Our clinic workshop fits children who were born without fingers, or lost them, but kept a working wrist and part of the palm. They need a light left hand that closes and opens by wrist movement alone, with nothing to charge. It is a wrist-driven prosthetic hand, strapped to palm and forearm. Its main task is to pick up and hold a paper cup, a small toy or a ball.

Children outgrow a hand in a year or two, so each one is made to its wearer's measure. The sizes below are for the reference child. Our own staff build and repair the hands with hand tools and bench equipment. They must be able to trim each digit's rest position separately with a screwdriver, and to replace a damaged digit without cutting the hand apart. The hand must open by itself when the wrist is set back. No screw or pin head may stand proud on the skin side.

| Need | Target or limit |
|---|---|
| Volume | 50 hands a year |
| Remaining palm | 52 mm wide; 30 mm thick at the wrist, 20 mm at its end; ends 50 mm ahead of the wrist axis |
| Forearm | 45 mm wide, 42 mm high |
| Wrist movement | 30°, from set back to straight |
| Wrist effort | 1.5 N m at most |
| Wrist axis to longest fingertip | at most 170 mm |
| Cover on forearm, behind wrist axis | at most 105 mm |
| Width across the wrist joints | at most 100 mm |
| Mass | at most 200 g |
| Held load | 0.1 kg, in a 250 ml paper cup (rim 80 mm, foot 56 mm, height 92 mm) |
| Proof load | 22 N shared by the four fingers |
| Knock | 35 N pushing any one straight finger backward at its tip |
| Use | indoors and outdoors, 0 to 40 °C |

---

**What 30 degrees of wrist can do**

The wrist offers 1.5 N m over 30°, and everything else follows from that. I join a palm shell to a forearm shell (the gauntlet) with a hinge on the wearer's wrist axis, and run cords over the back of the hinge. When the palm bends down, the cords are drawn.

The cords cross about 27 mm above the axis on average, so the stroke draws 0.52 × 27 = 14 mm. At a finger joint the cord has a lever of 6 mm, and 14 mm is worth at most about 130° of bending per finger. Cords led past the sides of the wrist, 18 mm above the axis, would make a flatter hand, but would draw 9.4 mm and bend each finger by 90° at most. I lead them over the top, through a guide that reaches 34 mm above the axis.

**Two joints in a digit, not three**

An 80° joint with a 6 mm lever takes 8.4 mm of cord. Three joints would take 25 mm, far beyond the stroke. Two take 17 mm, so even they don't close fully. Each digit therefore has a proximal link and a one-piece fingertip with a fixed bend of 35°. The link is 26 mm between its bores. The knuckles lie 77 mm ahead of the wrist, and the long finger ends about 151 mm from the wrist axis, with its rubber cover.

**A cord for each digit**

One cord split by a balance bar would share the pull evenly, but the bar needs room to tilt and gives no separate trim. Five cords, each tied to its own sliding pin on the gauntlet, can be trimmed one by one. On the cup, index and ring finger differ by 13° of total bend, or 13° × 6 mm = 1.4 mm of cord, which separate settings can take up. The price is that on other shapes one finger may touch first and take more than its share.

A 2 mm elastic over the top of each digit opens it. The tendon is 1 mm braid.

**Force at the cup**

1.5 N m over 27 mm is about 55 N, or roughly 12 N in each gripping digit's tendon and the rest in the little finger. The bends in the palm total about 150°. At a friction of 0.2 they leave 59 %, so 7 N × 6 mm = 42 N mm reaches the knuckle. The elastic takes 8 of that. The remaining 34 N mm, acting 59 mm out, presses with about 0.6 N.

A 0.1 kg cup weighs 0.98 N. It is held on two sides at a friction of 0.5 and needs 0.98 N of squeeze, or 0.33 N from each of three fingers. That is 19 N mm at the knuckle against 34 available. It depends on grip, so thumb, index, middle and ring fingertips wear rubber cots.

Each tendon has its own 2.2 mm way through the palm, with bends of 7 mm radius. Sharper corners would wear the braid.

**A thumb that acts as a post**

The thumb's lug stands 33 mm ahead of the wrist and leans by 20°, so the thumb swings across the palm. Its tendon is tied 6 mm shorter than the others, so that it is in place when the fingers press the cup against it. It takes them on its flank. There is no pinch between thumb and index finger.

**Printing, and what it asks of the shapes**

Fifty hands a year, each of its own size, rule out moulds: a mould fixes the size. Filament printing takes a rescaled shape directly. There are 31 printed pieces of 14 kinds. PLA is stiff and prints accurate small latches, but it softens near 55 °C, which is too low for strong sun. I print in a polycarbonate blend, which softens near 110 °C and is no weaker than printed PLA. It is less stiff, and needs a closed, heated printer and dry filament.

Palm and gauntlet print standing on their rims, with supports. Running bores are drilled to 0.4 mm over their pins. Pins print solid, lying on a flat, so that bending runs along the layers.

**Pins that match their joints**

Bought screws would need nuts or threads at every joint and wouldn't scale with the hand. Printed snap pins need no tool to fit, but one pattern doesn't suit every joint. A springing leg 1.5 mm thick needs about 8 mm of length to stay near 1.2 % strain. That suits the wrist and thumb, where the seat is long enough.

A fingertip's cheek is only 3.3 mm thick, so such legs would lie inside the joint. The knock sets the load there: 35 N × 47.7 mm on the longest finger, over a stop lever of 5.7 mm, gives about 290 N on the pin. I use a 6 mm pin with a solid core and a separate latch above it, clear of the bore. Bending is 145 N × 3.2 mm / 12.6 mm³ = 37 MPa, against about 45 for the printed blend.

At the knuckles the same knock gives 35 × 73.7 / 9.9 = 260 N. Two 5 mm pins enter from opposite sides and carry two fingers each. Their latches lie in the barrel between the fingers, away from the loaded slots. A rod through a hole from the palm's hollow frees them.

The wrist pins are 6.5 mm. They go in from the skin side, with their heads drawn flush in the gauntlet's arms, and snap into domed caps outside.

**Proof load and the tensioner**

22 N over four fingers is 5.5 N each. At 59 mm from the knuckle and a 6 mm cord lever, that is 54 N in a tendon. I design all five tensioner pins for it, or 270 N together.

The pins slide in a block that a dovetail holds on the gauntlet. The tendons pull the block against the groove's blind end, so no screw or glue holds the block. At the dovetail's thinnest section the stress is 270 / 29 = 9 MPa. A snap-in cap closes the groove behind. A 2.9 × 19 mm tapping screw draws each pin by up to 8.5 mm.

**Holding on to the child**

Hook-and-loop tape fits a growing limb better than a buckle's fixed holes. If the palm bears 26 mm ahead of the wrist, its strap takes 1.5 N m / 26 mm = 58 N. Three wafer-head screws, 3.5 × 8 mm, clamp it to the palm's ceiling. Its tails sweep forward to start 14 mm ahead of the axis, clear of the wrist's crease.

The forearm sling is centred 49 mm behind the axis and takes 1.5 N m / 49 mm = 31 N. Foam 3 mm thick lines both shells.

**Assembly and service**

Tensioner pins and screws go into the block; the block slides in from behind, then the cap. Each digit is pinned together. The four fingers go into the knuckle block, then the two long pins, then the thumb. The palm is set over the gauntlet's arms and the wrist pins and caps are fitted. The palm's strap, its screws and its liner follow, then the gauntlet's liner and sling, then elastics and tendons, tied with the wrist on its stop, and last the cots. To change a finger, its two cords are cut and later renewed, as their knots are glued, and its knuckle pin is drawn, which also frees one neighbour.

**Check against the brief**

*Size.* Reach is met at 151 mm of 170, forearm cover at 93 mm of 105, and width over the wrist caps at 91 mm of 100.

*Fit.* Met. The palm has 58 mm between the tails of its strap (for 52), is 35 mm high at the mouth (for 30) and 23 mm at 50 mm ahead (for 20), and the liner's flap hangs 57 mm ahead (for 50). The forearm has 50 × 47 mm (for 45 × 42).

*Mass.* Estimated at 165 to 180 g; to be weighed. The prints take up 185 cm³. Filled to 60 % on average, at the blend's 1.2 g/cm³, they weigh 133 g, and the rest weighs about 35 g.

*Wrist movement and effort.* The grip on the cup comes after 12° of the 30°. Force is to be tested.

*Held load.* To be tested. The margin rests on friction, and a brim-full cup, at 2.5 N, is beyond this hand. If it slips, a hot drink can scald the child. So the gauntlet's snap-in cap carries a raised mark against hot drinks: a steaming cup, struck out in a 16 mm ring. The carers' instructions, still to be written and handed over with each hand, must bar them too and limit the cup to 90 ml, which with its own 6 g stays under 0.1 kg. A ball and a small toy aren't drawn; whether the digits close on them is to be worked out.

*Proof load and knock.* To be tested. The finger pin has the thinnest margin.

*Opening by itself.* To be tested, since the elastics must overcome the cords' friction.

*Trim and repair.* Trim is met by the five screws. Repair is met for the four fingers, whose pins a rod releases, if their latches face the wrist. The heads fit either way round, so they need a mark. The thumb's pin has no such hole: its barbs must be pinched together at the open end of its seat, which is to be tested.

*Skin side.* Missed at the wrist pins: drawn flush, their heads can slide out by the play of pin, cap and palm, 0.2 + 0.3 + 0.4 = 0.9 mm. Their pockets must be that much deeper, and the pins that much shorter between head and barbs. Met at the strap: the palm liner covers the heads of all three strap screws, which end 2 mm below the foam's face.

*Temperature.* Softening is met, also in strong sun. At 40 °C the sun can heat the blue plastic by another 20 °C or more, to 60 °C or above. PLA, at 55 °C, would miss that by 5 °C or more, and could warp in a hot car. The polycarbonate blend softens near 110 °C, about 50 °C higher than the sun's 60 °C. It is less stiff than PLA, so its latches are to be tested, also in the sun. Heat weakens it too: if its 45 MPa fall below 37 at 60 °C, the finger pin must be thicker. The elastics' pull at 0 °C is to be measured.

*Volume.* One hand a week; printing time is to be confirmed on the first.

I accept two more limits: a grip that lasts only while the wrist stays bent, and finger pins that need a strip of support pushed out of their slits. The lack of a tight fist stays open until the clinic names its smallest toy.

design.py (build123d, millimetres) builds the pieces and their assembly, and ends with product, the parts list, where each made piece names the folder of its shop programs. Its other words: bodies: what moves as one, the first standing still; joins: how the copies of a body hold; joints: a tree, each at 0 in the pose drawn; holds_by: the pair that keeps a setting, or hand, or load; loose: taken away before the rest moves; stops: copies that meet at the end of a range; couples: gears, screws, belts and cables; followers: pushed along until they touch; cables: drawn only; order: each copy with the way it comes from, and how far; show: about six seconds of the product at work; stands: false if it is held, hung or bolted down; mounted: what a wall, door or bench holds; prop: only held or worked on; in_place: wound, tied or threaded where it sits; yearly: how many are made in a year; spec: the ratings, loads, sizes and flows of such a product; drives: what moves each axis; tools: tool points with their payload. Part 1 of 2:

FILE: design.py
"""A child's wrist-driven left hand prosthesis, printed in a polycarbonate blend, holding a paper cup.

Palm and gauntlet are drawn about the wrist axis: X to the fingertips, Y to the little finger, Z out of the back of the hand.
"""
from functools import cache
from math import cos, radians, sin, tan

from build123d import *


# Hinges
PLAY = 0.4  # on every running diameter
SNUG = 0.2  # on a push fit
SOFT = 0.8  # broken outer edges
LEAD = 0.4  # lead-in chamfers
BARREL = 7.5  # radius of all hinge ends; the rims lie so far under the axes
SWING = BARREL + PLAY + 0.3  # room round a hinge end: 0.3 is left when the cords have taken up the play
PIN_D = 5
WRIST_PIN_D = 6.5
SLOT = 7
TONGUE = 6.4
FLEX, THUMB_FLEX = 80, 70

# Snap pins
FLATS = {PIN_D: 4.2, WRIST_PIN_D: 5.4}  # over a pin's flats, on which it is printed, and over its legs
LEG, LEG_LONG = 1.5, 8.2  # each of the two springing legs: thickness and length
SPLIT = 1.6  # at the nose: the barbs can close by 1.2, and need 0.7
CATCH = 0.35  # of each barb behind its ledge; a leg is strained under 1.2 % going in, and yields at a pull of 90 N on the pin
BARB_LONG, BARB_LAND, BARB_RAMP = 1.6, 0.3, 25
BARB_ROOM = 1.4  # a barb's counterbore is so much wider than its pin
HEAD_WIDER = 2.6
END_PLAY = 0.2
POCKET = 1.4  # depth of the head pockets
KNUCKLE_POCKET = 2.5
KNUCKLE_PROUD = 2
RELEASE_HOLE = 3.5  # to the knuckle pins' barbs and to the dovetail cap's tooth
CAP_D, CAP_HIGH = 16, 7
CAP_BORE = 6  # its ledge runs all round
COUNTERBORE = BARB_LONG + END_PLAY
NECK = CAP_HIGH - COUNTERBORE  # length of a seat's narrow end; the barbs spring through it, and pass the running bores freely

# Finger pins: too short for legs beyond the tongue, so a solid core runs through tongue and both cheeks, and a latch lies above it, out of the load.
# 35 N backward on a straight finger puts 290 N on the pin: 37 MPa of bending in the core, and 18 MPa of bearing in the cheeks.
FINGER_PIN_D, FINGER_PIN_FLATS = 6, 4.8  # 1 thicker than the knuckle pins; the round sides face the load and the slit lies along the finger
FINGER_HEAD_WIDE, FINGER_HEAD_LONG = 5.6, 7
LATCH, LATCH_WIDE, LATCH_LONG, LATCH_GAP = 1.2, 3.4, 8.8, 0.8  # its square-backed barb catches by 0.5 and holds 40 N; it is strained under 1.2 % going in

# Knuckle pins: solid through both fingers and into the middle barrel. A latch as thick and long as the finger pins' lies in the barrel between the fingers
KNUCKLE_CATCH, KNUCKLE_GROOVE = 0.5, 4  # its barb stands so far out of the bore, in a ring groove so long

# Digits
PITCH = 20
FINGER = 13.6
LINK = 26
HORN_BACK, HORN_TOP = 1.5, 11
EDGE, SHOULDER = 1.5, 3  # radii along a fingertip, and along the top of a link's waist
BEND_AT, BEND, BEND_ROUND = 26, 35, 7.5
PAD_WIDE, PAD, PAD_ROUND, NOSE = 12.6, 11.4, 5.4, 6
TIP_LONG, TIP_MEDIUM, TIP_SHORT = 29, 27, 25  # from the fixed bend to the end
TOP_BAR, LOW_BAR, BAR, BAR_THICK, WINDOW = 19.5, 16.5, 2.4, 2, 2.6
LOW_BAR_WIDE, LOW_BAR_Z, WINDOW_ROUND = 3.2, -5.5, 1.1
GRIP_AT = (36, 0, -12)
COT, COT_FROM = 0.5, 23.5

# Cords
TENDON_D, ELASTIC_D = 1, 2
CORD_ARM, ELASTIC_ARM = 5, 5.3  # the tunnels for tendon and elastic lie so far under and over the pins
CORD_WAY = 2.6
TIP_WAY_Z = 4.6
PULLEY = 6  # the tendon's lever at a base joint, where it lies in a groove round the link's tongue
TENDON_WAY, WAY_BEND = 2.2, 7  # each tendon's own way through the palm, and the radius of all its bends
WAY_RISE, WAY_KNEE = 60, 11  # it leaves the tongue at this angle, and climbs so far to its first bend
KNEE_ASIDE = (1.2, 1.2, -1.2, -1.2, -1.5)
TENDON_MOUTHS = [*((55, y, 15.5) for y in (-23, -8, 8, 23)), (24, -19, 26)]  # where the tendons come out, on the palm
ELASTIC_FOOT = (-6, 0, CORD_ARM + 0.6)
ELASTIC_MOUTHS = [*((-14, lean, 13.6) for lean in (0, -1, 1, 0)), (-12.5, 0.5, 18)]  # where the elastics come out, from each base joint
GROOVE = 3.4

# Palm
KNUCKLE_X = 77
PALM_HALF, INSIDE_HALF, ROOM_HALF = 38, 33, 31.5
EAR_TO = 11
RIDGE_TOP, RIDGE_WIDE, RIDGE_END = 12, 4, 3
BACK = [(66, 11), (42, 20.5), (18, 27.3)]  # crown of the back, from the knuckles to the guide
EAVES, EAVES_FALL, FACET = 13.5, 4, 42  # top of the side walls at the guide, its fall and the facets' slope
GUIDE_FRONT, GUIDE_REAR, GUIDE_TOP = BACK[-1][0], 3, 34
GUIDE_PITCH, GUIDE_REAR_PITCH, GUIDE_ROOF, GUIDE_MOUTH = 7.5, 6, 2.2, 3.8
GUIDE_BAR = 3  # an elastic is hitched round so much of the roof, through a window that it fills
GUIDE_WAY_Z, GUIDE_INSET, GUIDE_RISE = 28.8, 1.5, 60  # the tendon lies in the mouth's floor, under the hitch, and leaves on a rising curve
STOP_WIDE = 3  # two ribs behind the guide stop the open wrist and keep the gauntlet off the cords
LANES = (-1, 0, 1, 2, -2)  # in guide and tensioner: index to little finger, thumb
ROOM_FRONT = 64
CEILING_Z, CEILING_FALL, CEILING_HALF = 22, 18, 18
HAUNCH = 4  # between ceiling and front wall, under the tendons' ways
BRIDGES = [(34, 13.4, 6, 4.4, 8), (34, -9.1, -16, 4.4, 9), (32, -21.5, -42, 2.6, 2.6)]  # x, y, heading, width, and width at the end of the trough
BRIDGE_LONG, BRIDGE_THICK, TROUGH_DEEP, TROUGH_LONG = 3, 1.2, 3.6, 22
SCREW_BOSS = [((4, 3.5), (12, 7)), ((0, 7.6), (3.2, 3))]  # foot and top: how far ahead of the screw and above the ceiling, and both radii
RIM_HOLE = 1.6
RIM_HOLES_X = (16, 22.5, 29, 43, 51, 59.5, 68)
THUMB_AT, THUMB_LEAN, THUMB_OPEN = (33, -46, 1), 20, 18
LUG, LUG_ROOT, LUG_SLOPE = 19, 13, 36
LUG_CEILING = 10  # the slot's roof lies so high above the thumb's pin: 2.5 over the link's tongue and 2.5 under the top of the stop
LUG_BOSS_D, LUG_BOSS = 11, 5  # behind the lug: it takes the pin's legs, so that the thumb turns on solid pin

# Gauntlet and tensioner
CUFF_HALF = INSIDE_HALF - PLAY
CUFF_TOP, CUFF_ROUND, CUFF_WALL = 28, 25, 4.5
CUFF_FRONT, CUFF_SEAM, CUFF_CAP, CUFF_REAR = -17, -70, -88, -93
CUFF_FACE = [(-10, BARREL), (CUFF_FRONT, CUFF_TOP + 1)]  # the sloping front, from the hinge arms to the crown
SEAM_SLOPE = 24
SADDLE_TOP, SADDLE_WIDE = 32, 34
DOVE_NECK, DOVE_FOOT, DOVE_DEEP = 13, 18, 3  # flanks steep enough to print
SLIDE = 0.3
LEAF_LONG, LEAF_WIDE, LEAF = 22, 6, 1.2  # the cap's snap leaf, under the block; it is strained 1 % going in
LEAF_ROOT = 3  # so much of it fills the block's channel and keeps the cap from rocking
TOOTH, TOOTH_LONG, TOOTH_IN = 1.5, 4, 25  # on the leaf: height, length and lead-in; its square back catches by 1.2
MARK_D, MARK_LINE, MARK_HIGH = 16, 1.2, 0.6  # the raised mark on the cap; it stays under the tensioner screws and their screwdriver
STRAP_SLOTS = [(-48, 12), (-50, 1)]
STRAP_SLOT = (56, 2.6)
BLOCK_FRONT, BLOCK_LONG, BLOCK_WIDE, BLOCK_HIGH, BLOCK_BACK = -41, 24, 48, 8.4, 2.5
DRAW_PITCH, DRAW_Z = 9, 4.1  # the tensioner pins
DRAW_LONG, DRAW_WIDE, DRAW_HIGH, DRAW_OUT = 26, 5.8, 5.2, 13
EYE, EYE_AT = 2.2, 3
DRAW_SCREW, DRAW_SCREW_LONG, DRAW_PILOT = 2.9, 19, 2.3  # No. 4 x 3/4 inch tapping screw, run in half way: 8 deep, with 8.5 left to draw
DRAW_LEAD = 0.45 * DRAW_SCREW
DRAW_TRAVEL = BLOCK_LONG - BLOCK_BACK - DRAW_LONG + DRAW_OUT

# Straps and liners
STRAP, STRAP_WIDE = 1.5, 50  # back-to-back hook-and-loop tape, its soft loop face to the skin
LAYER = STRAP + 0.1  # from one layer of tape to the next
FOAM = 3
STRAP_SCREW, STRAP_SCREW_LONG, STRAP_SCREW_LEAD = 3.5, 8, 1.5  # blunt screw for plastics: 6.2 of full thread in the solid skin of its pilot
STRAP_HEAD, STRAP_HEAD_HIGH, STRAP_SQUEEZE = 9, 1.2, 0.2  # its flat underside clamps 54 mm2 of tape
STRAP_HOLE, STRAP_PILOT = 3.5, 2.8
PALM_STRAP_FROM, PALM_STRAP_DROP = -7, 14.5  # along the ceiling, and how far under it the strap keeps its full width
TAIL_FROM, TAIL_WIDE, TAIL_TOP = 14, 40, -6  # its two tails are cut to lie ahead of the wrist's crease, and level with the rim
TAIL_DEEP, TAIL_ROUND, TAIL_END = 17, 9, -20  # closed on a child's palm, they lap by 55
ARM_STRAP_FROM, ARM_STRAP_DEEP, ARM_STRAP_ROUND = -74, 27, 14  # closed on a child's forearm
ARM_LAP_FROM, ARM_LAP_TO = -11, -10  # y of its inner end and z of its outer one: they lap by 50
CUFF_LINER_FROM, CUFF_LINER_LONG = -77, 61
PALM_LINER_LONG, FLAP_WIDE, FLAP_HIGH = 47, 52, 8
FLAP_NECK, FLAP_TURN = 28, 90 - CEILING_FALL

# Paper cup, 250 ml
CUP_RIM, CUP_FOOT, CUP_HIGH, CUP_WALL = 80, 56, 92, 0.4

BLUE, ORANGE, PALE, DARK = "#1f4fd0 plastic", "#f47a1c rubber", "#e8d2b0 plastic", "#2a211e rubber"

# Loads
WRIST_TORQUE = 1.5
GRASP, TENDON_PULL = 22, 54  # N: a proof load that the four fingers must survive together, not a grip, and what it puts on each tendon
STRAP_PULL = 58  # N: the most that the wearer's palm presses on its strap with at WRIST_TORQUE

# Pose: the open hand is set back by WRIST_OPEN, on the wrist's stop. WRIST_BENT draws 5 of each tendon and grips the cup.
# The thumb's tendon is tied 6 shorter than the fingers', so that the thumb leads: it stands opposite the index finger when the fingers press the cup on it.
# WRIST_STROKE draws 14 and closes the empty hand; the thumb then lies on the palm strap, and its tendon stretches by the last 2.
WRIST_OPEN, WRIST_STROKE, WRIST_BENT = 30, 30, 12
WRIST_LEFT = WRIST_STROKE - WRIST_BENT
DIGITS = ["index", "middle", "ring", "little", "thumb"]
THUMB_BENT, THUMB_SHUT = (30, 58), (68, 77)  # on the cup, and in the closed hand
BENT = [(8, 30), (16, 28), (23, 28), (23, 22), THUMB_BENT]  # base joint, middle joint
RATIOS = [*(angle / WRIST_BENT for bent in BENT[:4] for angle in bent), *((shut - bent) / WRIST_LEFT for bent, shut in zip(THUMB_BENT, THUMB_SHUT))]
LEAN, WRIST_HEIGHT = 27, 47
CUP_AT, CUP_TILT = (83.4, 8.9, -49.2), (-3.2, 9.4)

HAND = Pos(0, 0, WRIST_HEIGHT) * Rot(0, LEAN, 0) * Plane((0, 0, 0), x_dir=(0, -1, 0), z_dir=(1, 0, 0)).location
CUFF = HAND * Rot(0, WRIST_OPEN - WRIST_BENT, 0)
FINGER_Y = [(i - 1.5) * PITCH for i in range(4)]
LUG_AT = Pos(THUMB_AT) * Rot(0, -THUMB_LEAN, 0) * Rot(0, 0, -90)
SOCKETS = [*(Pos(KNUCKLE_X, y, 0) for y in FINGER_Y), LUG_AT]
STRAIGHT, BASE_FLEX = [0] * 4 + [THUMB_OPEN], [FLEX] * 4 + [THUMB_FLEX]
LINKS = [HAND * socket * Rot(0, rest + bent[0], 0) for socket, rest, bent in zip(SOCKETS, STRAIGHT, BENT)]
TIPS = [link * Pos(LINK, 0, 0) * Rot(0, bent[1], 0) for link, bent in zip(LINKS, BENT)]
BLOCK = CUFF * Pos(BLOCK_FRONT, 0, SADDLE_TOP)
DRAWS = [BLOCK * Pos(DRAW_OUT, k * DRAW_PITCH, DRAW_Z) for k in LANES]
SIDES = [Location(), Rot(180, 0, 0)]
THUMB_SEAT = LUG_AT * Pos(0, LUG / 2 - POCKET, 0)
FINGER_SEAT = Pos(0, FINGER / 2 - POCKET, 0)
EYE_BAR = EYE_AT - EYE / 2
LEAF_AT = Pos(BLOCK_FRONT - BLOCK_LONG, 0, SADDLE_TOP - DOVE_DEEP)
CEILING = Pos(GUIDE_FRONT, 0, CEILING_Z) * Rot(0, CEILING_FALL, 0)
PALM_STRAP_AT = CEILING * Pos(PALM_STRAP_FROM, 0, 0)
FACET_DROP = (ROOM_HALF - CEILING_HALF) * tan(radians(FACET))
STRAP_SCREWS = [Pos(20, 0, 0), *(Pos(2, s * CEILING_HALF, 0) * Rot(-s * FACET, 0, 0) * Pos(0, s * 9, 0) for s in (1, -1))]  # on the ceiling
CUP = HAND * Pos(CUP_AT) * Rot(90, 0, 0) * Rot(*CUP_TILT, 0)


def across(y):
    """The side view's plane at y; its normal points to -Y."""
    return Plane.XZ.offset(-y)


def both_sides(half):
    """Corners (y, z, ...) of one side, after their mirror images."""
    return [(-y, *rest) for y, *rest in reversed(half)] + half


# ---------------------------------------------------------------- pins

def pin_head(d, play=0.0):
    """The outline of a pin's oblong head."""
    with BuildSketch() as head:
        Circle((d + HEAD_WIDER + play) / 2)
        Rectangle(2 * d, FLATS[d] + play, mode=Mode.INTERSECT)
    return head.sketch


def pin_neck(d, play=0.0):
    """A pin's section behind its barbs: round in a wrist cap, which may turn, and flat-sided where the head keys the pin to its seat."""
    with BuildSketch() as neck:
        if d == WRIST_PIN_D:
            Circle((CAP_BORE - SNUG + play) / 2)
        else:
            Circle((d + play) / 2)
            Rectangle(FLATS[d] + play, 2 * d, mode=Mode.INTERSECT)
    return neck.sketch


def pin_barbs(d):
    """The outline of both barbs. Each stands CATCH out of the seat's neck."""
    with BuildSketch() as barbs:
        if d == WRIST_PIN_D:
            SlotCenterToCenter(2 * CATCH, CAP_BORE)
        else:
            Circle((d + PLAY) / 2)
            Rectangle(FLATS[d] + SNUG + 2 * CATCH, 2 * d, mode=Mode.INTERSECT)
    return barbs.sketch


def snap_pin(d, grip, head):
    """Along Y: the oblong head stands on y = 0. Two equal legs, on +X and -X, have square-backed barbs past the grip."""
    outer, shoulder = FLATS[d] / 2, -grip - END_PLAY
    inner, root, end = outer - LEG, shoulder + LEG_LONG, shoulder - BARB_LONG
    with BuildPart() as pin:
        with BuildSketch(Plane.XZ):
            Circle(d / 2)
        extrude(amount=grip - NECK - END_PLAY)
        extrude(Plane.XZ * pin_neck(d), amount=-shoulder)
        barbs = across(shoulder - BARB_LAND) * pin_barbs(d)
        extrude(barbs, amount=-BARB_LAND)
        extrude(barbs, amount=BARB_LONG - BARB_LAND, taper=BARB_RAMP)
        # flats, legs and the slit with its round root
        with BuildSketch():
            Polygon(*both_sides([(d, end), (d, shoulder), (outer, shoulder), (outer, root - 0.6), (d / 2, root), (d, root), (d, 0)]), align=None)
            Polygon(*both_sides([(SPLIT / 2, end), (inner, shoulder), (inner, root - inner)]), align=None, mode=Mode.SUBTRACT)
            with Locations((0, root - inner)):
                Circle(inner, mode=Mode.SUBTRACT)
        extrude(amount=outer, both=True, mode=Mode.INTERSECT)
        extrude(across(head) * pin_head(d), amount=head)
        chamfer(pin.edges().group_by(Axis.Y)[-1], LEAD)
    return pin.part


def pin_seat(d, grip, pocket, room):
    """What a snap pin needs cut away: head pocket, bore, neck, and the counterbore whose floor is the ledge."""
    with BuildPart() as seat:
        with BuildSketch(across(pocket)):
            Circle((d + SNUG) / 2)
        extrude(amount=pocket + grip - NECK)
        extrude(Plane.XZ * pin_neck(d, SNUG), amount=grip)
        with BuildSketch(across(-grip)):
            Circle((d + BARB_ROOM) / 2)
        extrude(amount=room)
        extrude(across(pocket) * pin_head(d, PLAY), amount=pocket)
    return seat.part


FINGER_GRIP = FINGER - POCKET - COUNTERBORE
THUMB_GRIP = LUG + LUG_BOSS - POCKET - COUNTERBORE
KNUCKLE_SEAT = 2 * PITCH - KNUCKLE_POCKET
KNUCKLE_GRIP = KNUCKLE_SEAT - PITCH - (LATCH_LONG - LATCH_GAP) / 2 - END_PLAY
WRIST_SEAT = CUFF_HALF - CUFF_WALL + POCKET
CAP_SEAT = PALM_HALF + SLIDE
WRIST_GRIP = CAP_SEAT + CAP_HIGH - COUNTERBORE - WRIST_SEAT


def finger_head(play=0.0):
    """The outline of a finger pin's head, flush with the flat on which the pin is printed."""
    with BuildSketch() as head, Locations((0, (FINGER_HEAD_WIDE - FINGER_PIN_FLATS) / 2)):
        RectangleRounded(FINGER_HEAD_LONG + play, FINGER_HEAD_WIDE + play, 0.6)
    return head.sketch


def make_finger_pin():
    """Along Y: the head stands on y = 0. The joint turns on the solid core; the latch is narrower and doesn't touch the link's bore."""
    top, shoulder = FINGER_PIN_FLATS / 2, -FINGER_GRIP - END_PLAY
    root, end, core = shoulder + LATCH_LONG, shoulder - BARB_LONG, top - LATCH - LATCH_GAP
    with BuildPart() as pin:
        with BuildSketch(Plane.XZ):
            Circle(FINGER_PIN_D / 2)
        extrude(amount=-end)
        chamfer(pin.edges().sort_by(Axis.Y)[0], LEAD)
        # side view: both flats, the square-backed barb, and the slit with its round root
        with BuildSketch(Plane.YZ):
            Polygon((0, -top), (0, top), (shoulder, top), (shoulder, FINGER_PIN_D / 2), (shoulder - BARB_LAND, FINGER_PIN_D / 2), (end, top - SNUG), (end, -top), align=None)
            with Locations((end, core + LATCH_GAP / 2)):
                SlotOverall(2 * (root - end), LATCH_GAP, mode=Mode.SUBTRACT)
        extrude(amount=FINGER_PIN_D, both=True, mode=Mode.INTERSECT)
        # the latch's flanks
        with BuildSketch(Plane.XY.offset(core)), Locations([(s * (LATCH_WIDE + FINGER_PIN_D) / 2, end) for s in (1, -1)]):
            RectangleRounded(FINGER_PIN_D, 2 * (root - end), LEAD)
        extrude(amount=FINGER_PIN_D, mode=Mode.SUBTRACT)
        extrude(Plane.XZ * finger_head(), amount=-POCKET - LEAD)
        chamfer(pin.edges().group_by(Axis.Y)[-1], LEAD)
    return pin.part


def finger_pin_seat():
    """Head pocket and a flat-sided bore through both cheeks. Its far end is round, which gives the barb its ledge."""
    with BuildPart() as seat:
        with BuildSketch(Plane.XZ):
            Circle((FINGER_PIN_D + SNUG) / 2)
            Rectangle(2 * FINGER_PIN_D, FINGER_PIN_FLATS + SNUG, mode=Mode.INTERSECT)
        extrude(amount=FINGER_GRIP)
        with BuildSketch(across(-FINGER_GRIP)):
            Circle((FINGER_PIN_D + SNUG) / 2)
        extrude(amount=COUNTERBORE)
        extrude(Plane.XZ * finger_head(PLAY), amount=-POCKET)
    return seat.part


def make_thumb_pin():
    return snap_pin(PIN_D, THUMB_GRIP, POCKET)


def make_knuckle_pin():
    """Along Y: the oblong head stands on y = 0. The latch, on -X, points back to the head, and its square end stands behind the ledge."""
    flat, heel, stand = FLATS[PIN_D] / 2, -KNUCKLE_GRIP - END_PLAY, SNUG / 2 + KNUCKLE_CATCH
    inner, root, ramp = LATCH - flat, heel - LATCH_LONG, radians(BARB_RAMP)
    with BuildPart() as pin:
        with BuildSketch(Plane.XZ):
            Circle(PIN_D / 2)
        extrude(amount=KNUCKLE_SEAT - END_PLAY)
        chamfer(pin.edges().sort_by(Axis.Y)[0], SOFT)
        # the latch's flat back
        with BuildSketch():
            Polygon((-flat, heel), (-PIN_D, heel), (-PIN_D, root + flat - PIN_D), (-flat, root), align=None)
        extrude(amount=PIN_D, both=True, mode=Mode.SUBTRACT)
        # its barb is as round as the pin, so that it passes the bores
        with BuildSketch(across(heel - BARB_LAND)) as barb:
            with Locations((-stand, 0)):
                Circle(PIN_D / 2)
            with Locations((inner, 0)):
                Rectangle(PIN_D, 2 * PIN_D, align=(Align.MAX, Align.CENTER), mode=Mode.INTERSECT)
        extrude(amount=-BARB_LAND)
        extrude(barb.sketch, amount=(PIN_D / 2 + stand + SNUG - flat) / sin(ramp), dir=(sin(ramp), -cos(ramp), 0))
        # both flats, and the slit with its round root
        with BuildSketch():
            Rectangle(2 * PIN_D, 2 * KNUCKLE_SEAT)
            with Locations((inner + LATCH_GAP / 2, (heel + root + LATCH_GAP) / 2)):
                SlotOverall(LATCH_LONG + LATCH_GAP, LATCH_GAP, rotation=90, mode=Mode.SUBTRACT)
            with Locations((inner + LATCH_GAP / 2, heel)):
                Rectangle(PIN_D, LATCH_GAP, align=(Align.MAX, Align.MIN), mode=Mode.SUBTRACT)
        extrude(amount=flat, both=True, mode=Mode.INTERSECT)
        extrude(Plane.XZ * pin_head(PIN_D), amount=-KNUCKLE_POCKET - KNUCKLE_PROUD)
        chamfer(pin.edges().group_by(Axis.Y)[-1], LEAD)
    return pin.part


def knuckle_pin_seat():
    """Head pocket, bore and ring groove. The latch holds either way round; turned to the wrist, it is freed by a rod from the palm's hollow."""
    with BuildPart() as seat:
        with BuildSketch(across(-KNUCKLE_SEAT)):
            Circle((PIN_D + SNUG) / 2)
        extrude(amount=-2 * PITCH - KNUCKLE_PROUD)
        with BuildSketch(across(-KNUCKLE_GRIP)):
            Circle((PIN_D + SNUG + PLAY) / 2 + KNUCKLE_CATCH)
        extrude(amount=KNUCKLE_GROOVE)
        with BuildSketch(Plane.YZ), Locations((-KNUCKLE_GRIP - KNUCKLE_GROOVE / 2, 0)):
            Circle(RELEASE_HOLE / 2)
        extrude(amount=ROOM_FRONT - KNUCKLE_X)
        extrude(Plane.XZ * pin_head(PIN_D, PLAY), amount=-KNUCKLE_POCKET - KNUCKLE_PROUD)
    return seat.part


def make_wrist_pin():
    return snap_pin(WRIST_PIN_D, WRIST_GRIP, POCKET)


def make_wrist_cap():
    """Round inside and out, so that it latches however it is turned."""
    with BuildPart() as cap:
        with BuildSketch(Plane.XZ):
            with BuildLine():
                rim = Polyline((5, CAP_HIGH), (0, CAP_HIGH), (0, 0), (CAP_D / 2, 0), (CAP_D / 2, 1))
                TangentArc(rim @ 1, rim @ 0, tangent=(0, 1))
            make_face()
        revolve(axis=Axis.Z)
        add(Pos(0, 0, WRIST_SEAT - CAP_SEAT) * Rot(-90, 0, 0) * pin_seat(WRIST_PIN_D, WRIST_GRIP, 1, 3), mode=Mode.SUBTRACT)
        chamfer(cap.edges().filter_by(GeomType.CIRCLE).group_by(Axis.Z)[0], 0.4)
    return cap.part


# ---------------------------------------------------------------- digits

def make_proximal_link():
    """From the base joint at the origin to the middle joint at LINK."""
    with BuildPart() as link:
        # both tongues
        with BuildSketch(Plane.XZ), Locations((LINK / 2, 0)):
            SlotCenterToCenter(LINK, 2 * BARREL)
        extrude(amount=TONGUE / 2, both=True)
        chamfer([edge for face in link.faces().filter_by(Plane.XZ) for edge in face.edges()], LEAD)
        # the horn that stops on the palm
        with BuildPart() as horn:
            with BuildSketch(Plane.XZ):
                with BuildLine():
                    back = Polyline((9.5, 5), (-HORN_BACK, 5), (-HORN_BACK, HORN_TOP), (1, HORN_TOP))
                    TangentArc(back @ 1, back @ 0, tangent=(1, 0))
                make_face()
            extrude(amount=TONGUE / 2, both=True)
            fillet([e for e in horn.edges().filter_by(Plane.XZ) if e.center().Z > BARREL and e.center().X > -1], SOFT)
        # waist, with the ridge that stops the fingertip
        with BuildSketch(Plane.XZ) as waist:
            Polygon((SWING, -BARREL), (LINK - SWING, -BARREL), (LINK - SWING, 3), (LINK - BARREL, 4), (LINK - BARREL, BARREL + 0.8), (LINK - 9, BARREL + 0.8),
                    (LINK - 10.5, BARREL), (5.5, BARREL), (5.5, 0), (SWING, 0), align=None)
            fillet(waist.vertices().group_by(Axis.Y)[-1], 0.7)
            Circle(SWING, mode=Mode.SUBTRACT)
        extrude(amount=FINGER / 2, both=True)
        with BuildSketch(Plane.YZ) as section:
            Polygon(*both_sides([(FINGER / 2 - 0.5, -BARREL), (FINGER / 2, 0.5 - BARREL), (FINGER / 2, BARREL + 1)]), align=None)
            fillet(section.vertices().group_by(Axis.Y)[-1], SHOULDER)
            Rectangle(SLOT, 2 * BARREL, align=(Align.CENTER, Align.MIN))
        extrude(amount=2 * LINK, both=True, mode=Mode.INTERSECT)
        with BuildSketch(Plane.XZ):
            Circle((PIN_D + PLAY) / 2)
            with Locations((LINK, 0)):
                Circle((FINGER_PIN_D + PLAY) / 2)
        extrude(amount=FINGER, both=True, mode=Mode.SUBTRACT)
        chamfer([e for e in link.edges().filter_by(GeomType.CIRCLE) if e.is_closed], LEAD)
        # tunnels for elastic and tendon; the tendon's is open under both tongues
        with BuildSketch(Plane.YZ.offset(-SWING)), Locations((0, ELASTIC_ARM)):
            Circle(CORD_WAY / 2)
        extrude(amount=2 * LINK, mode=Mode.SUBTRACT)
        with BuildSketch(Plane.YZ.offset(PULLEY)), Locations((0, -CORD_ARM)):
            SlotOverall(CORD_WAY, 2 * TENDON_D)
        extrude(amount=2 * LINK, mode=Mode.SUBTRACT)
        with BuildSketch(Plane.XZ):
            Polygon((-SWING, -SWING), (2 * LINK, -SWING), (2 * LINK, -CORD_ARM), (PULLEY, -CORD_ARM), (PULLEY, TENDON_D - CORD_ARM),
                    (0, TENDON_D - CORD_ARM), (0, 2), (-SWING, 2), align=None)
            Circle(PULLEY - TENDON_D / 2, mode=Mode.SUBTRACT)
            # the tunnel's floor has round ends, over which the tendon bends
            with BuildSketch(mode=Mode.SUBTRACT) as floor, Locations((LINK / 2, -CORD_ARM - CORD_WAY / 2)):
                Rectangle(LINK - 2 * SWING, BARREL, align=(Align.CENTER, Align.MAX))
                fillet(floor.vertices().group_by(Axis.Y)[-1], SOFT)
        extrude(amount=CORD_WAY / 2, both=True, mode=Mode.SUBTRACT)
        # the elastic's is open behind the horn, so that it keeps a lever of 4 on the straight knuckle
        with Locations((-HORN_BACK, 0, ELASTIC_ARM)):
            Box(BARREL, CORD_WAY, BARREL, align=(Align.MAX, Align.CENTER, Align.MIN), mode=Mode.SUBTRACT)
    return link.part


def tip_form(length, start, skin=0.0):
    """A fingertip's outside from x = start: straight shank, fixed bend, blunt nose."""
    nose = Plane(Pos(BEND_AT, 0, BARREL) * Rot(0, BEND, 0) * Pos(length - NOSE, 0, -PAD / 2) * Plane.YZ.location)
    with BuildPart() as form:
        with BuildSketch(nose) as pad:
            RectangleRounded(PAD_WIDE + 2 * skin, PAD + 2 * skin, PAD_ROUND + skin)
        extrude(amount=NOSE + skin)
        fillet(form.faces().sort_by(Axis(nose.origin, nose.z_dir))[-1].edges(), PAD_ROUND + skin - 0.1)
        with BuildSketch(Plane.YZ.offset(BEND_AT)) as shank:
            RectangleRounded(FINGER + 2 * skin, 2 * (BARREL + skin), EDGE + skin)
        extrude(amount=start - BEND_AT)
        loft([shank.sketch, pad.sketch], ruled=True)
        # the crest of the bend is blended
        with BuildSketch(Plane.XZ):
            crest, brow = Vector(BEND_AT, BARREL + skin), nose.from_local_coords((0, PAD / 2 + skin))
            reach, fall = BEND_ROUND * tan(radians(BEND / 2)), (Vector(brow.X, brow.Z) - crest).normalized()
            with BuildLine():
                over = Polyline(crest - (reach, 0), crest + (0, reach), crest + fall * reach)
                TangentArc(over @ 0, over @ 1, tangent=(1, 0))
            make_face()
        extrude(amount=FINGER, both=True, mode=Mode.SUBTRACT)
    return form.part


def fingertip(length):
    """About the middle joint."""
    with BuildPart() as tip:
        add(tip_form(length, -BARREL))
        # the fork is round below; its square upper corners are the stop
        with BuildSketch(Plane.XZ):
            Rectangle(SWING, SWING, align=Align.MAX)
            Circle(BARREL, mode=Mode.SUBTRACT)
        extrude(amount=FINGER, both=True, mode=Mode.SUBTRACT)
        with BuildSketch(Plane.XZ):
            Circle(SWING)
            Rectangle(SWING, SWING, align=(Align.MIN, Align.MAX))
            # tendon channel with its tie bar
            with Locations((0, -2.5)):
                Rectangle(LOW_BAR + LOW_BAR_WIDE / 2 + WINDOW, BARREL, align=(Align.MIN, Align.MAX))
            with Locations((LOW_BAR, LOW_BAR_Z)):
                Rectangle(LOW_BAR_WIDE, BAR_THICK, mode=Mode.SUBTRACT)
            # two windows and the room under the elastic's tie bar
            with Locations((TOP_BAR, 2)):
                Rectangle(BAR + 2 * WINDOW, BARREL, align=(Align.CENTER, Align.MIN))
            with Locations((TOP_BAR, BARREL)):
                Rectangle(BAR, BAR_THICK, align=(Align.CENTER, Align.MAX), mode=Mode.SUBTRACT)
        extrude(amount=SLOT / 2, both=True, mode=Mode.SUBTRACT)
        fillet([e for e in tip.edges().filter_by(Axis.Z) if e.center().X > SWING + 1 and abs(e.center().Y) < SLOT / 2 + 0.1], WINDOW_ROUND)
        with BuildSketch(), Locations((-BARREL, 0)):
            SlotOverall(4 * BARREL, SLOT)
        extrude(amount=SWING, both=True, mode=Mode.SUBTRACT)
        with BuildSketch(Plane.YZ), Locations((0, TIP_WAY_Z)):
            Circle(CORD_WAY / 2 + 0.2)
        extrude(amount=TOP_BAR - BAR, mode=Mode.SUBTRACT)
        add(FINGER_SEAT * finger_pin_seat(), mode=Mode.SUBTRACT)
    return tip.part


def make_long_fingertip():
    return fingertip(TIP_LONG)


def make_medium_fingertip():
    return fingertip(TIP_MEDIUM)


def make_short_fingertip():
    return fingertip(TIP_SHORT)


def make_cot(length):
    """A rubber finger cot as it sits, stretched over a fingertip."""
    with BuildPart() as cot:
        add(tip_form(length, COT_FROM, COT))
        add(tip_form(length, 0), mode=Mode.SUBTRACT)
    return cot.part


# ---------------------------------------------------------------- palm

def guide_mouth(i):
    """The mouth of a digit's hole in the guide; X points out of it."""
    heading = (GUIDE_FRONT - GUIDE_REAR, LANES[i] * (GUIDE_PITCH - GUIDE_REAR_PITCH), 0)
    return Plane((GUIDE_FRONT, LANES[i] * GUIDE_PITCH, GUIDE_TOP - GUIDE_ROOF - GUIDE_MOUTH / 2), x_dir=heading, z_dir=(0, 0, 1)).location


def tendon_way(i):
    """The corners of a tendon's way in the palm: slot, knee, mouth, front and rear of the guide, and the air behind it."""
    climb = SOCKETS[i] * Rot(0, WAY_RISE, 0) * Pos(0, 0, -PULLEY)
    foot, knee = climb.position, (climb * Pos(-WAY_KNEE, KNEE_ASIDE[i], 0)).position
    front = Vector(GUIDE_FRONT - GUIDE_INSET, LANES[i] * GUIDE_PITCH, GUIDE_WAY_Z)
    rear = Vector(GUIDE_REAR + GUIDE_INSET, LANES[i] * GUIDE_REAR_PITCH, GUIDE_WAY_Z)
    return [foot, knee, Vector(TENDON_MOUTHS[i]), front, rear, rear + Vector(-WAY_BEND, LANES[i], 0).rotate(Axis.Y, GUIDE_RISE)]


def tendon_room(i):
    """A tendon's way, with every corner rounded."""
    corners = tendon_way(i)
    with BuildPart() as room:
        with BuildLine() as path:
            here = corners[0]
            for corner, after in zip(corners[1:], corners[2:]):
                run_in, run_out = (corner - here).normalized(), (after - corner).normalized()
                reach = WAY_BEND * tan(radians(run_in.get_angle(run_out)) / 2)
                Line(here, corner - run_in * reach)
                here = corner + run_out * reach
                TangentArc(corner - run_in * reach, here, tangent=run_in)
            Line(here, corners[-1])
        with BuildSketch(Plane(corners[0], z_dir=corners[1] - corners[0])):
            Circle(TENDON_WAY / 2)
        sweep(path=path.line)
    return room.part


def trough(wide, end_wide):
    """About a tie bridge: the way under it, and the trough that runs out toward the knuckles."""
    with BuildPart() as room:
        with BuildSketch(Plane.XZ):
            Polygon((-5, 2), (-4, -TROUGH_DEEP), (2, -TROUGH_DEEP), (TROUGH_LONG, -0.5), (TROUGH_LONG, 2), align=None)
            with Locations((0, -BRIDGE_THICK)):
                Rectangle(BRIDGE_LONG, 4, align=(Align.CENTER, Align.MIN), mode=Mode.SUBTRACT)
        extrude(amount=end_wide, both=True)
        with BuildSketch():
            Polygon(*[(x, y) for y, x in both_sides([(end_wide / 2, TROUGH_LONG), (wide / 2, BRIDGE_LONG), (wide / 2, -5)])], align=None)
        extrude(amount=2 * TROUGH_DEEP, both=True, mode=Mode.INTERSECT)
    return room.part


def socket_room(i):
    """About a base joint: the slot for the link's tongue, its gabled roof, and the elastic's bore behind it."""
    rest = STRAIGHT[i]
    with BuildPart() as room:
        with BuildSketch(Plane.XZ):
            Circle(SWING)
            for swing in (rest, rest + BASE_FLEX[i]):
                Rectangle(2 * SWING, SWING, rotation=-swing, align=(Align.MIN, Align.MAX))
        extrude(amount=SLOT / 2, both=True)
        with BuildSketch(Plane(Rot(0, rest, 0) * Plane.YZ.location).offset(-7 - BARREL * tan(radians(rest)))):
            Polygon((-SLOT / 2, CORD_ARM), (SLOT / 2, CORD_ARM), (SLOT / 2, SWING + 0.1), (0, SWING + 2), (-SLOT / 2, SWING + 0.1), align=None)
        extrude(amount=2 * SWING)
        if rest:
            # the thumb's leaning roof is cut off level, and its floor ends at the elastic's bore
            split(bisect_by=Plane.XY.offset(LUG_CEILING), keep=Keep.BOTTOM)
            with Locations(ELASTIC_FOOT):
                Box(CORD_WAY, SLOT, 2 * CORD_WAY, align=(Align.MIN, Align.CENTER, Align.CENTER))
        with BuildSketch(Plane(ELASTIC_FOOT, z_dir=Vector(ELASTIC_MOUTHS[i]) - ELASTIC_FOOT).offset(-2)):
            Circle(CORD_WAY / 2)
        extrude(amount=18)
    return room.part


def thumb_lug():
    """About the thumb's base joint: a round end whose underside slopes to the rim, with the stop for the link's horn."""
    with BuildPart() as lug:
        with BuildSketch(Plane.XZ):
            with BuildLine():
                foot, chin = (Vector(x, -BARREL).rotate(Axis.Z, LUG_SLOPE) for x in (-2 * BARREL, 0))
                Polyline((0, BARREL), (-LUG_ROOT, BARREL), (-LUG_ROOT, foot.Y), foot, chin)
                ThreePointArc(chin, (BARREL, 0), (0, BARREL))
            make_face()
        extrude(amount=LUG / 2, both=True)
        fillet([e for face in lug.faces().filter_by(Plane.XZ) for e in face.edges() if e.center().X > foot.X], SOFT)
        with BuildSketch(across(-LUG / 2)):
            Circle(LUG_BOSS_D / 2)
        extrude(amount=LUG_BOSS)
        fillet(lug.edges().sort_by(Axis.Y)[0], EDGE)
        with BuildPart() as hump:
            with BuildSketch(Plane.XZ):
                stop = [Vector(x, z).rotate(Axis.Z, -THUMB_OPEN) for x, z in ((-HORN_BACK, 0), (-HORN_BACK, RIDGE_TOP - 0.5), (-HORN_BACK - RIDGE_WIDE, RIDGE_TOP - 0.5))]
                Polygon((-LUG_ROOT, 0), *stop, (-LUG_ROOT, RIDGE_TOP + 0.5), align=None)
            extrude(amount=SLOT / 2 + 2, both=True)
            fillet([e for e in hump.edges() if e.center().Z > 1 and e.center().X > 1 - LUG_ROOT], SOFT)
        # the link's waist swings in as far as this face
        with Locations(Rot(0, THUMB_OPEN + THUMB_FLEX, 0) * Pos(BARREL, 0, -BARREL)):
            Box(LINK, FINGER + 2 * PLAY, LINK, align=(Align.MIN, Align.CENTER, Align.MIN), mode=Mode.SUBTRACT)
    return lug.part


def palm_room():
    """The hollow for the wearer's hand: a sloping ceiling between two facets."""
    with BuildPart() as room:
        with BuildSketch(Plane(CEILING * Plane.YZ.location)):
            Polygon(*both_sides([(ROOM_HALF, -60), (ROOM_HALF, -FACET_DROP), (CEILING_HALF, 0)]), align=None)
        extrude(amount=KNUCKLE_X, both=True)
        with BuildSketch():
            RectangleRounded(2 * ROOM_FRONT, 2 * INSIDE_HALF, 7)
        extrude(amount=GUIDE_TOP, both=True, mode=Mode.INTERSECT)
        corner_z = CEILING_Z - (ROOM_FRONT - GUIDE_FRONT) * tan(radians(CEILING_FALL))
        with BuildSketch(Plane.XZ), Locations((ROOM_FRONT, corner_z)):
            Polygon((0, -HAUNCH), (0, HAUNCH), (-1.5 * HAUNCH, HAUNCH), align=None)
        extrude(amount=INSIDE_HALF, both=True, mode=Mode.SUBTRACT)
        Box(2 * EAR_TO, 2 * INSIDE_HALF, 2 * EAR_TO)
    return room.part


def on_back(x, y):
    """The point of the palm's back over x, y."""
    crown = Edge.make_three_point_arc(*[(u, 0, z) for u, z in BACK])
    centre = crown.arc_center
    return Vector(x, y, centre.Z + (crown.radius ** 2 - (x - centre.X) ** 2) ** 0.5)


def cuff_edge(z):
    """Where the gauntlet's front face, at its height z, stands in the palm's side view when the hand is open."""
    (x0, z0), (x1, z1) = CUFF_FACE
    return Vector(x0 + (x1 - x0) * (z - z0) / (z1 - z0), z).rotate(Axis.Z, -WRIST_OPEN)


def make_palm():
    ridge = KNUCKLE_X - HORN_BACK
    with BuildPart() as palm:
        # side view: wrist ear, guide, crowned back and knuckle barrel
        with BuildSketch(Plane.XZ) as side:
            with BuildLine():
                Line((0, -BARREL), (KNUCKLE_X, -BARREL))
                ThreePointArc((KNUCKLE_X, -BARREL), (KNUCKLE_X + BARREL, 0), (KNUCKLE_X, BARREL))
                Polyline((KNUCKLE_X, BARREL), (ridge - 2, BARREL), (ridge - 2, BACK[0][1]), BACK[0])
                ThreePointArc(*BACK)
                Polyline(BACK[-1], (GUIDE_FRONT, GUIDE_TOP), (GUIDE_REAR, GUIDE_TOP), (EAR_TO, EAVES), (EAR_TO, BARREL), (0, BARREL))
                ThreePointArc((0, BARREL), (-BARREL, 0), (0, -BARREL))
            make_face()
            fillet([v for v in side.vertices() if (round(v.X, 3), round(v.Y, 3)) == (EAR_TO, BARREL)], 3)
        extrude(amount=2 * PITCH, both=True)
        # plan: the walls flare into the knuckle block
        with BuildSketch():
            Polygon(*[(x, y) for y, x in both_sides([(2 * PITCH, 90), (2 * PITCH, 70), (PALM_HALF, 60), (PALM_HALF, -10)])], align=None)
        extrude(amount=2 * GUIDE_TOP, both=True, mode=Mode.INTERSECT)
        chamfer([e for e in palm.edges().filter_by(GeomType.CIRCLE) if abs(e.radius - BARREL) < 0.01], SOFT)
        # the two facets of the back
        with Locations([Pos(GUIDE_FRONT, s * PALM_HALF, EAVES) * Rot(0, EAVES_FALL, 0) * Rot(-s * FACET, 0, 0) for s in (1, -1)]):
            Box(2 * KNUCKLE_X, 100, 30, align=(Align.CENTER, Align.CENTER, Align.MIN), mode=Mode.SUBTRACT)
        fillet([e for e in palm.edges() if e.bounding_box().size.X > 40 and e.center().Z > BARREL], 3)
        # the guide's top blends into them, and its front and rear edges are rounded
        fillet([e for e in palm.edges().group_by(Axis.Z)[-1] if abs(e.center().Y) > 1], 5)
        with BuildSketch(Plane.XZ) as soft_side:
            add(side.sketch_local)
            fillet(soft_side.vertices().group_by(Axis.Y)[-1], SOFT)
        extrude(amount=2 * PITCH, both=True, mode=Mode.INTERSECT)
        # the ridge that stops the fingers
        with BuildPart():
            with BuildSketch(Plane.XZ) as bead:
                Polygon((ridge, BARREL), (ridge, RIDGE_TOP), (ridge - RIDGE_WIDE + 1, RIDGE_TOP), (ridge - RIDGE_WIDE, BACK[0][1]), (ridge - RIDGE_WIDE, BARREL), align=None)
                fillet(bead.vertices().group_by(Axis.Y)[-1], SOFT)
            extrude(amount=2 * PITCH, both=True)
            with BuildSketch(Plane.YZ):
                RectangleRounded(4 * PITCH, 2 * RIDGE_TOP + SNUG, RIDGE_END)
            extrude(amount=KNUCKLE_X, mode=Mode.INTERSECT)
        # the ribs that stop the wrist, between the middle tendons
        with BuildSketch(*[across(s * GUIDE_REAR_PITCH / 2) for s in (1, -1)]):
            low, high = cuff_edge(CUFF_TOP - CUFF_WALL + LEAD), cuff_edge(CUFF_TOP - LEAD)
            Polygon(high, low, (EAR_TO, low.Y - 3), (EAR_TO, high.Y + 1), align=None)
        extrude(amount=STOP_WIDE / 2, both=True)
        add(LUG_AT * thumb_lug())
        split(bisect_by=Plane.XY.offset(-BARREL))
        # boss for the middle strap screw, with a skirt that runs out toward the knuckles
        for (ahead, high), size in SCREW_BOSS:
            with BuildSketch(Plane(CEILING * STRAP_SCREWS[0] * Pos(ahead, 0, high))):
                Ellipse(*size)
        loft(ruled=True)
        add(palm_room(), mode=Mode.SUBTRACT)
        # the rim's edge is broken on the skin side
        with BuildSketch(Plane.XY.offset(-BARREL)):
            RectangleRounded(2 * (ROOM_FRONT + SOFT), 2 * (ROOM_HALF + SOFT), 6)
        extrude(amount=2 * SOFT, taper=40, mode=Mode.SUBTRACT)
        # slots and pin seats
        for i, socket in enumerate(SOCKETS):
            add(socket * socket_room(i), mode=Mode.SUBTRACT)
        # the barrels' edges are broken at the slots
        with BuildSketch(Plane.YZ.offset(KNUCKLE_X)), Locations([(y, -BARREL) for y in FINGER_Y]):
            Polygon(*both_sides([(SLOT / 2 + SOFT + SNUG, -SNUG), (SLOT / 2 - SOFT, 2 * SOFT)]), align=None)
        revolve(axis=Axis((KNUCKLE_X, 0, 0), (0, -1, 0)), revolution_arc=190, mode=Mode.SUBTRACT)
        for side in SIDES:
            add(Pos(KNUCKLE_X, 0, 0) * side * Pos(0, KNUCKLE_SEAT, 0) * knuckle_pin_seat(), mode=Mode.SUBTRACT)
        add(THUMB_SEAT * pin_seat(PIN_D, THUMB_GRIP, 2, 2), mode=Mode.SUBTRACT)
        with BuildSketch(Plane.XZ):
            Circle((WRIST_PIN_D + PLAY) / 2)
        extrude(amount=PALM_HALF, both=True, mode=Mode.SUBTRACT)
        chamfer([e for e in palm.edges().filter_by(GeomType.CIRCLE) if abs(2 * e.radius - WRIST_PIN_D - PLAY) < 0.01], LEAD)
        # tendon ways, and the guide's mouths with their windows for the elastics
        for i in range(len(DIGITS)):
            add(tendon_room(i), mode=Mode.SUBTRACT)
            with BuildSketch(Plane(guide_mouth(i) * Plane.YZ.location).offset(1)):
                Circle(GUIDE_MOUTH / 2)
            extrude(amount=-1 - GUIDE_BAR - CORD_WAY - LEAD, mode=Mode.SUBTRACT)
            with BuildSketch(Plane(guide_mouth(i))), Locations((-GUIDE_BAR - CORD_WAY / 2, 0)):
                Circle(CORD_WAY / 2)
            extrude(amount=GUIDE_MOUTH + GUIDE_ROOF, mode=Mode.SUBTRACT)
        # the grooves in which the fingers' tendons cross the back
        for i in range(len(FINGER_Y)):
            mouth, front = tendon_way(i)[2:4]
            with BuildSketch(Plane(mouth + (0, 0, 1), z_dir=front - mouth).offset(-5)):
                Circle(GROOVE / 2)
            extrude(amount=(front - mouth).length + 2, mode=Mode.SUBTRACT)
        # tie bridges: a second place for the elastics, two fingers to a bridge and one for the thumb
        for x, y, heading, *widths in BRIDGES:
            add(Pos(on_back(x, y)) * Rot(0, 17, 0) * Rot(0, 0, heading) * trough(*widths), mode=Mode.SUBTRACT)
        # pilots for the strap screws, and lacing holes round the rim
        with Locations([CEILING * place for place in STRAP_SCREWS]):
            Cylinder(STRAP_PILOT / 2, 20, mode=Mode.SUBTRACT)
        with BuildSketch(Plane.XY.offset(-BARREL)):
            with Locations([(x, s * (PALM_HALF + ROOM_HALF) / 2) for x in RIM_HOLES_X for s in (1, -1)],
                           [(KNUCKLE_X - 6, k * PITCH + s * 3.5) for k in (-1, 0, 1) for s in (1, -1)]):
                Circle(RIM_HOLE / 2)
        extrude(amount=3, mode=Mode.SUBTRACT)
    return palm.part


# ---------------------------------------------------------------- gauntlet and tensioner

def arch(inset):
    """The gauntlet's section, so far inside its outer face."""
    with BuildSketch() as section:
        with Locations((0, CUFF_TOP - inset)):
            Rectangle(2 * (CUFF_HALF - inset), CUFF_TOP - inset + BARREL, align=(Align.CENTER, Align.MAX))
        fillet(section.vertices().group_by(Axis.Y)[-1], CUFF_ROUND - inset)
    return section.sketch


def dovetail(grow):
    """Hangs from z = 0."""
    with BuildSketch() as section:
        Polygon(*both_sides([(DOVE_FOOT / 2 + grow, -DOVE_DEEP - grow), (DOVE_FOOT / 2 + grow, 0.4 - DOVE_DEEP), (DOVE_NECK / 2 + grow, -0.4), (DOVE_NECK / 2 + grow, 0)]), align=None)
    return section.sketch


def tooth():
    """Corners (x, z) of the tooth under the cap's leaf, from the leaf's root."""
    heel = LEAF_LONG - TOOTH_LONG
    return (heel, 0), (heel, -TOOTH), (LEAF_LONG - TOOTH / tan(radians(TOOTH_IN)), -TOOTH), (LEAF_LONG, 0)

@cache
def cuff_form():
    """Gauntlet and dovetail cap as one: an arch with two hinge arms and a saddle on top."""
    with BuildPart() as saddle:
        with BuildSketch(Plane.XY.offset(SADDLE_TOP)), Locations((CUFF_REAR, 0)):
            SlotOverall(2 * (CUFF_FRONT - 1.5 - CUFF_REAR), SADDLE_WIDE)
        extrude(amount=-8)
        fillet(saddle.edges().group_by(Axis.Z)[-1], 3)
    with BuildPart() as form:
        extrude(Plane.YZ.offset(BARREL) * arch(0), amount=CUFF_REAR - BARREL, dir=(1, 0, 0))
        add(saddle.part)
        extrude(Plane.YZ.offset(BARREL) * arch(CUFF_WALL), amount=CUFF_REAR - BARREL, dir=(1, 0, 0), mode=Mode.SUBTRACT)
        with BuildSketch(Plane.XZ) as side:
            with BuildLine():
                ThreePointArc((0, -BARREL), (BARREL, 0), (0, BARREL))
                Polyline((0, BARREL), *CUFF_FACE, (CUFF_FRONT, SADDLE_TOP + 1), (CUFF_CAP, SADDLE_TOP + 1), (CUFF_CAP, 18), (CUFF_REAR, -BARREL), (0, -BARREL))
            make_face()
            fillet(side.vertices().sort_by_distance((*CUFF_FACE[0], 0))[0], 8)
        extrude(amount=PALM_HALF, both=True, mode=Mode.INTERSECT)
        # the edges of rims, arms and front arch, and the rear corners, are broken for the skin
        through_wall = [e for e in form.edges().filter_by(Axis.Y) if abs(e.center().Y) > CUFF_ROUND]
        fillet([e for e in form.edges() if e.bounding_box().max.X > CUFF_FRONT and e not in through_wall], SOFT)
        with BuildSketch(Plane.XZ), Locations((CUFF_REAR, -BARREL)):
            Rectangle(3 * SOFT, BARREL, rotation=45)
        extrude(amount=PALM_HALF, both=True, mode=Mode.SUBTRACT)
    return form.part


def cap_corner():
    """In the side view, the corner of the cuff that belongs to the dovetail cap."""
    with BuildSketch(Plane.XZ) as corner:
        low = CUFF_TOP - (CUFF_SEAM - CUFF_REAR) * tan(radians(SEAM_SLOPE))
        Polygon((CUFF_REAR, low), (CUFF_SEAM, CUFF_TOP), (CUFF_SEAM, SADDLE_TOP + 2), (CUFF_REAR, SADDLE_TOP + 2), align=None)
    return corner.sketch


def make_gauntlet():
    with BuildPart() as cuff:
        add(cuff_form())
        extrude(cap_corner(), amount=PALM_HALF, both=True, mode=Mode.SUBTRACT)
        with BuildPart(mode=Mode.PRIVATE) as lip:
            extrude(cap_corner(), amount=PALM_HALF, both=True)
            extrude(Plane.YZ * arch(CUFF_WALL - 1.2), amount=CUFF_REAR, dir=(1, 0, 0), mode=Mode.INTERSECT)
        seam = min(lip.faces(), key=lambda face: face.normal_at().Z)
        extrude(seam, amount=3, dir=(0, 0, -1), mode=Mode.SUBTRACT)  # blunts the seam's inner edge
        extrude(Pos(BLOCK_FRONT, 0, SADDLE_TOP) * (Plane.YZ * dovetail(SLIDE)), amount=BLOCK_FRONT - CUFF_SEAM, dir=(-1, 0, 0), mode=Mode.SUBTRACT)
        # notch for the cap's tooth, and a hole under the liner through which a rod lifts it out
        with Locations(LEAF_AT * Pos(LEAF_LONG - TOOTH_LONG / 2, 0, 0)):
            Box(TOOTH_LONG + 2 * END_PLAY, LEAF_WIDE + 4 * SLIDE, TOOTH + SLIDE, align=(Align.CENTER, Align.CENTER, Align.MAX), mode=Mode.SUBTRACT)
            Cylinder(RELEASE_HOLE / 2, 2 * CUFF_WALL, align=(Align.CENTER, Align.CENTER, Align.MAX), mode=Mode.SUBTRACT)
        with BuildSketch(Plane.XZ), Locations(STRAP_SLOTS):
            RectangleRounded(*STRAP_SLOT, 0.8)
        extrude(amount=PALM_HALF, both=True, mode=Mode.SUBTRACT)
        for side in SIDES:
            add(side * Pos(0, -WRIST_SEAT, 0) * pin_seat(WRIST_PIN_D, WRIST_GRIP, 2, 1), mode=Mode.SUBTRACT)
    return cuff.part


def hot_drink_mark():
    """A steaming cup, struck out in a ring."""
    with BuildSketch() as mark:
        Circle(MARK_D / 2)
        Circle(MARK_D / 2 - MARK_LINE, mode=Mode.SUBTRACT)
        Polygon((-2.6, -4.5), (2.6, -4.5), (3.6, 1), (-3.6, 1), align=None)
        with Locations((-1.3, 3.6), (1.3, 3.6)):
            Rectangle(0.8, 2.8)
        # the bar stands clear of the cup
        Rectangle(MARK_D - 4 * MARK_LINE, 2 * MARK_LINE, rotation=-45, mode=Mode.SUBTRACT)
        Rectangle(MARK_D - MARK_LINE, MARK_LINE, rotation=-45)
    return mark.sketch


def make_dovetail_cap():
    with BuildPart() as cap:
        add(cuff_form())
        extrude(cap_corner(), amount=PALM_HALF, both=True, mode=Mode.INTERSECT)
        # the tongue is a push fit and reaches the block, and its leaf snaps into the dovetail's floor
        extrude(Pos(CUFF_SEAM, 0, SADDLE_TOP) * (Plane.YZ * dovetail(SLIDE - SNUG)), amount=BLOCK_FRONT - BLOCK_LONG - CUFF_SEAM, dir=(1, 0, 0))
        with BuildSketch(Plane(LEAF_AT * Plane.XZ.location)):
            root = DOVE_DEEP - PLAY - SNUG
            Polygon((0, 0), *tooth(), (LEAF_LONG, LEAF / 2), (LEAF_LONG - TOOTH_LONG, LEAF), (LEAF_ROOT + 1, LEAF), (LEAF_ROOT, root), (0, root), align=None)
        extrude(amount=LEAF_WIDE / 2, both=True)
        # the mark against hot drinks, upright for the wearer
        extrude(Pos((CUFF_SEAM + CUFF_CAP) / 2, 0, SADDLE_TOP) * Rot(0, 0, -90) * hot_drink_mark(), amount=MARK_HIGH, both=True)
    return cap.part


def make_tensioner_block():
    """The origin is under its front edge, on the saddle."""
    with BuildPart() as block:
        with BuildSketch(Plane.YZ) as section:
            with Locations((0, BLOCK_HIGH)):
                Rectangle(BLOCK_WIDE, BLOCK_HIGH + DOVE_DEEP, align=(Align.CENTER, Align.MAX))
            fillet(section.vertices().group_by(Axis.Y)[-1], 3)
            Rectangle(SADDLE_WIDE + 2 * PLAY, DOVE_DEEP, align=(Align.CENTER, Align.MAX), mode=Mode.SUBTRACT)
            add(dovetail(0))
        extrude(amount=BLOCK_LONG, dir=(-1, 0, 0))
        # room for the cap's leaf
        with Locations((-BLOCK_LONG, 0, -PLAY)):
            Box(LEAF_LONG + PLAY, LEAF_WIDE + 2 * SLIDE, DOVE_DEEP, align=(Align.MIN, Align.CENTER, Align.MAX), mode=Mode.SUBTRACT)
        with BuildSketch(Plane.YZ), Locations((0, DRAW_Z)), GridLocations(DRAW_PITCH, 0, 5, 1):
            Rectangle(DRAW_WIDE + 2 * SLIDE, DRAW_HIGH + 2 * SLIDE)
        extrude(amount=BLOCK_BACK - BLOCK_LONG, mode=Mode.SUBTRACT)
        chamfer([edge for mouth in block.faces().sort_by(Axis.X)[-1].inner_wires() for edge in mouth.edges()], LEAD)
        with BuildSketch(Plane.YZ), Locations((0, DRAW_Z)), GridLocations(DRAW_PITCH, 0, 5, 1):
            Circle((DRAW_SCREW + 0.5) / 2)
        extrude(amount=-BLOCK_LONG, mode=Mode.SUBTRACT)
    return block.part


def make_tensioner_pin():
    """The origin is the middle of its front end."""
    with BuildPart() as pin:
        Box(DRAW_LONG, DRAW_WIDE, DRAW_HIGH, align=(Align.MAX, Align.CENTER, Align.CENTER))
        chamfer(pin.edges(), 0.4)
        with Locations((-EYE_AT, 0, 0)):
            Hole(EYE / 2)
        with BuildSketch(Plane.YZ.offset(-DRAW_LONG)):
            Circle(DRAW_PILOT / 2)
        extrude(amount=DRAW_SCREW_LONG, mode=Mode.SUBTRACT)
    return pin.part


# ---------------------------------------------------------------- straps and liners
# Each is a band bent about X. Its path is the middle of its thickness: corners (y, z, inside radius).

def under_ceiling(depth, half):
    """Two corners of a path that lies so deep under ceiling and facet, out to y = half."""
    y = CEILING_HALF - depth * tan(radians(FACET / 2))
    return [(y, -depth, 3), (half, -depth - (half - y) * tan(radians(FACET)), 3)]


_WALL = ROOM_HALF - LAYER / 2
PALM_STRAP_PATH = both_sides([*under_ceiling(STRAP / 2, _WALL), (_WALL, -PALM_STRAP_DROP, 0)])
TAIL_PATHS = [[(-_WALL, TAIL_TOP, 0), (-_WALL, -TAIL_DEEP, TAIL_ROUND), (_WALL - LAYER, -TAIL_DEEP, TAIL_ROUND), (_WALL - LAYER, TAIL_TOP, 0)],
              [(_WALL, TAIL_TOP, 0), (_WALL, -TAIL_DEEP - LAYER, TAIL_ROUND + LAYER), (TAIL_END, -TAIL_DEEP - LAYER, 0)]]
PALM_LINER_PATH = both_sides(under_ceiling(STRAP + FOAM / 2, 26.5))
_LINER_R, _LINER_Z, _LINER_TURN = CUFF_ROUND - CUFF_WALL - FOAM, CUFF_TOP - CUFF_WALL - FOAM / 2, 50
_LINER_LEG = (_LINER_R + FOAM / 2) * tan(radians(_LINER_TURN / 2))
_LINER_Y = CUFF_HALF - CUFF_ROUND + _LINER_LEG
CUFF_LINER_PATH = both_sides([(_LINER_Y, _LINER_Z, _LINER_R),
                              (_LINER_Y + (_LINER_LEG + 1) * cos(radians(_LINER_TURN)), _LINER_Z - (_LINER_LEG + 1) * sin(radians(_LINER_TURN)), 0)])
_UPPER, _LOWER = STRAP_SLOTS[0][1], STRAP_SLOTS[1][1]
_OUTSIDE, _INSIDE = CUFF_HALF + STRAP / 2 + 0.1, CUFF_HALF - CUFF_WALL - STRAP / 2 - 0.1
_WEAVE = [(_INSIDE - LAYER, -ARM_STRAP_DEEP, ARM_STRAP_ROUND), (_INSIDE - LAYER, _UPPER, STRAP), (_OUTSIDE, _UPPER, STRAP), (_OUTSIDE, _LOWER, STRAP), (_INSIDE, _LOWER, STRAP)]
_SECOND, _THIRD = -ARM_STRAP_DEEP - LAYER, -ARM_STRAP_DEEP - 2 * LAYER
ARM_STRAP_PATH = [(_INSIDE + LAYER, ARM_LAP_TO, 0), (_INSIDE + LAYER, _THIRD, ARM_STRAP_ROUND + 2 * LAYER), (-_INSIDE, _THIRD, ARM_STRAP_ROUND + LAYER),
                  *both_sides(_WEAVE), (_INSIDE, _SECOND, ARM_STRAP_ROUND + LAYER), (ARM_LAP_FROM, _SECOND, 0)]


def band(path, thick):
    """The section of a band, on the YZ plane."""
    with BuildSketch(Plane.YZ) as section:
        with BuildLine() as middle:
            Polyline([corner[:2] for corner in path])
            for y, z, radius in path[1:-1]:
                fillet(middle.vertices().sort_by_distance((y, z, 0))[0], radius + thick / 2)
        trace(line_width=thick)
    return section.sketch


def make_palm_strap():
    """About the wrist axis: a loop round the wearer's palm, screwed to the sloping ceiling. Its tails sweep forward and lap each other below."""
    with BuildPart() as strap:
        extrude(PALM_STRAP_AT * band(PALM_STRAP_PATH, STRAP), amount=STRAP_WIDE, dir=PALM_STRAP_AT.x_axis.direction)
        with BuildSketch(across(_WALL), across(-_WALL)):
            front, rear = ((PALM_STRAP_AT * Pos(x, 0, -PALM_STRAP_DROP)).position for x in (STRAP_WIDE, 0))
            Polygon((front.X, front.Z), (rear.X, rear.Z), (TAIL_FROM, TAIL_TOP), (TAIL_FROM + TAIL_WIDE, TAIL_TOP), align=None)
        extrude(amount=STRAP / 2, both=True)
        for tail in TAIL_PATHS:
            extrude(Pos(TAIL_FROM, 0, 0) * band(tail, STRAP), amount=TAIL_WIDE, dir=(1, 0, 0))
        with Locations([CEILING * place for place in STRAP_SCREWS]):
            Cylinder(STRAP_HOLE / 2, 3 * STRAP, mode=Mode.SUBTRACT)
    return strap.part
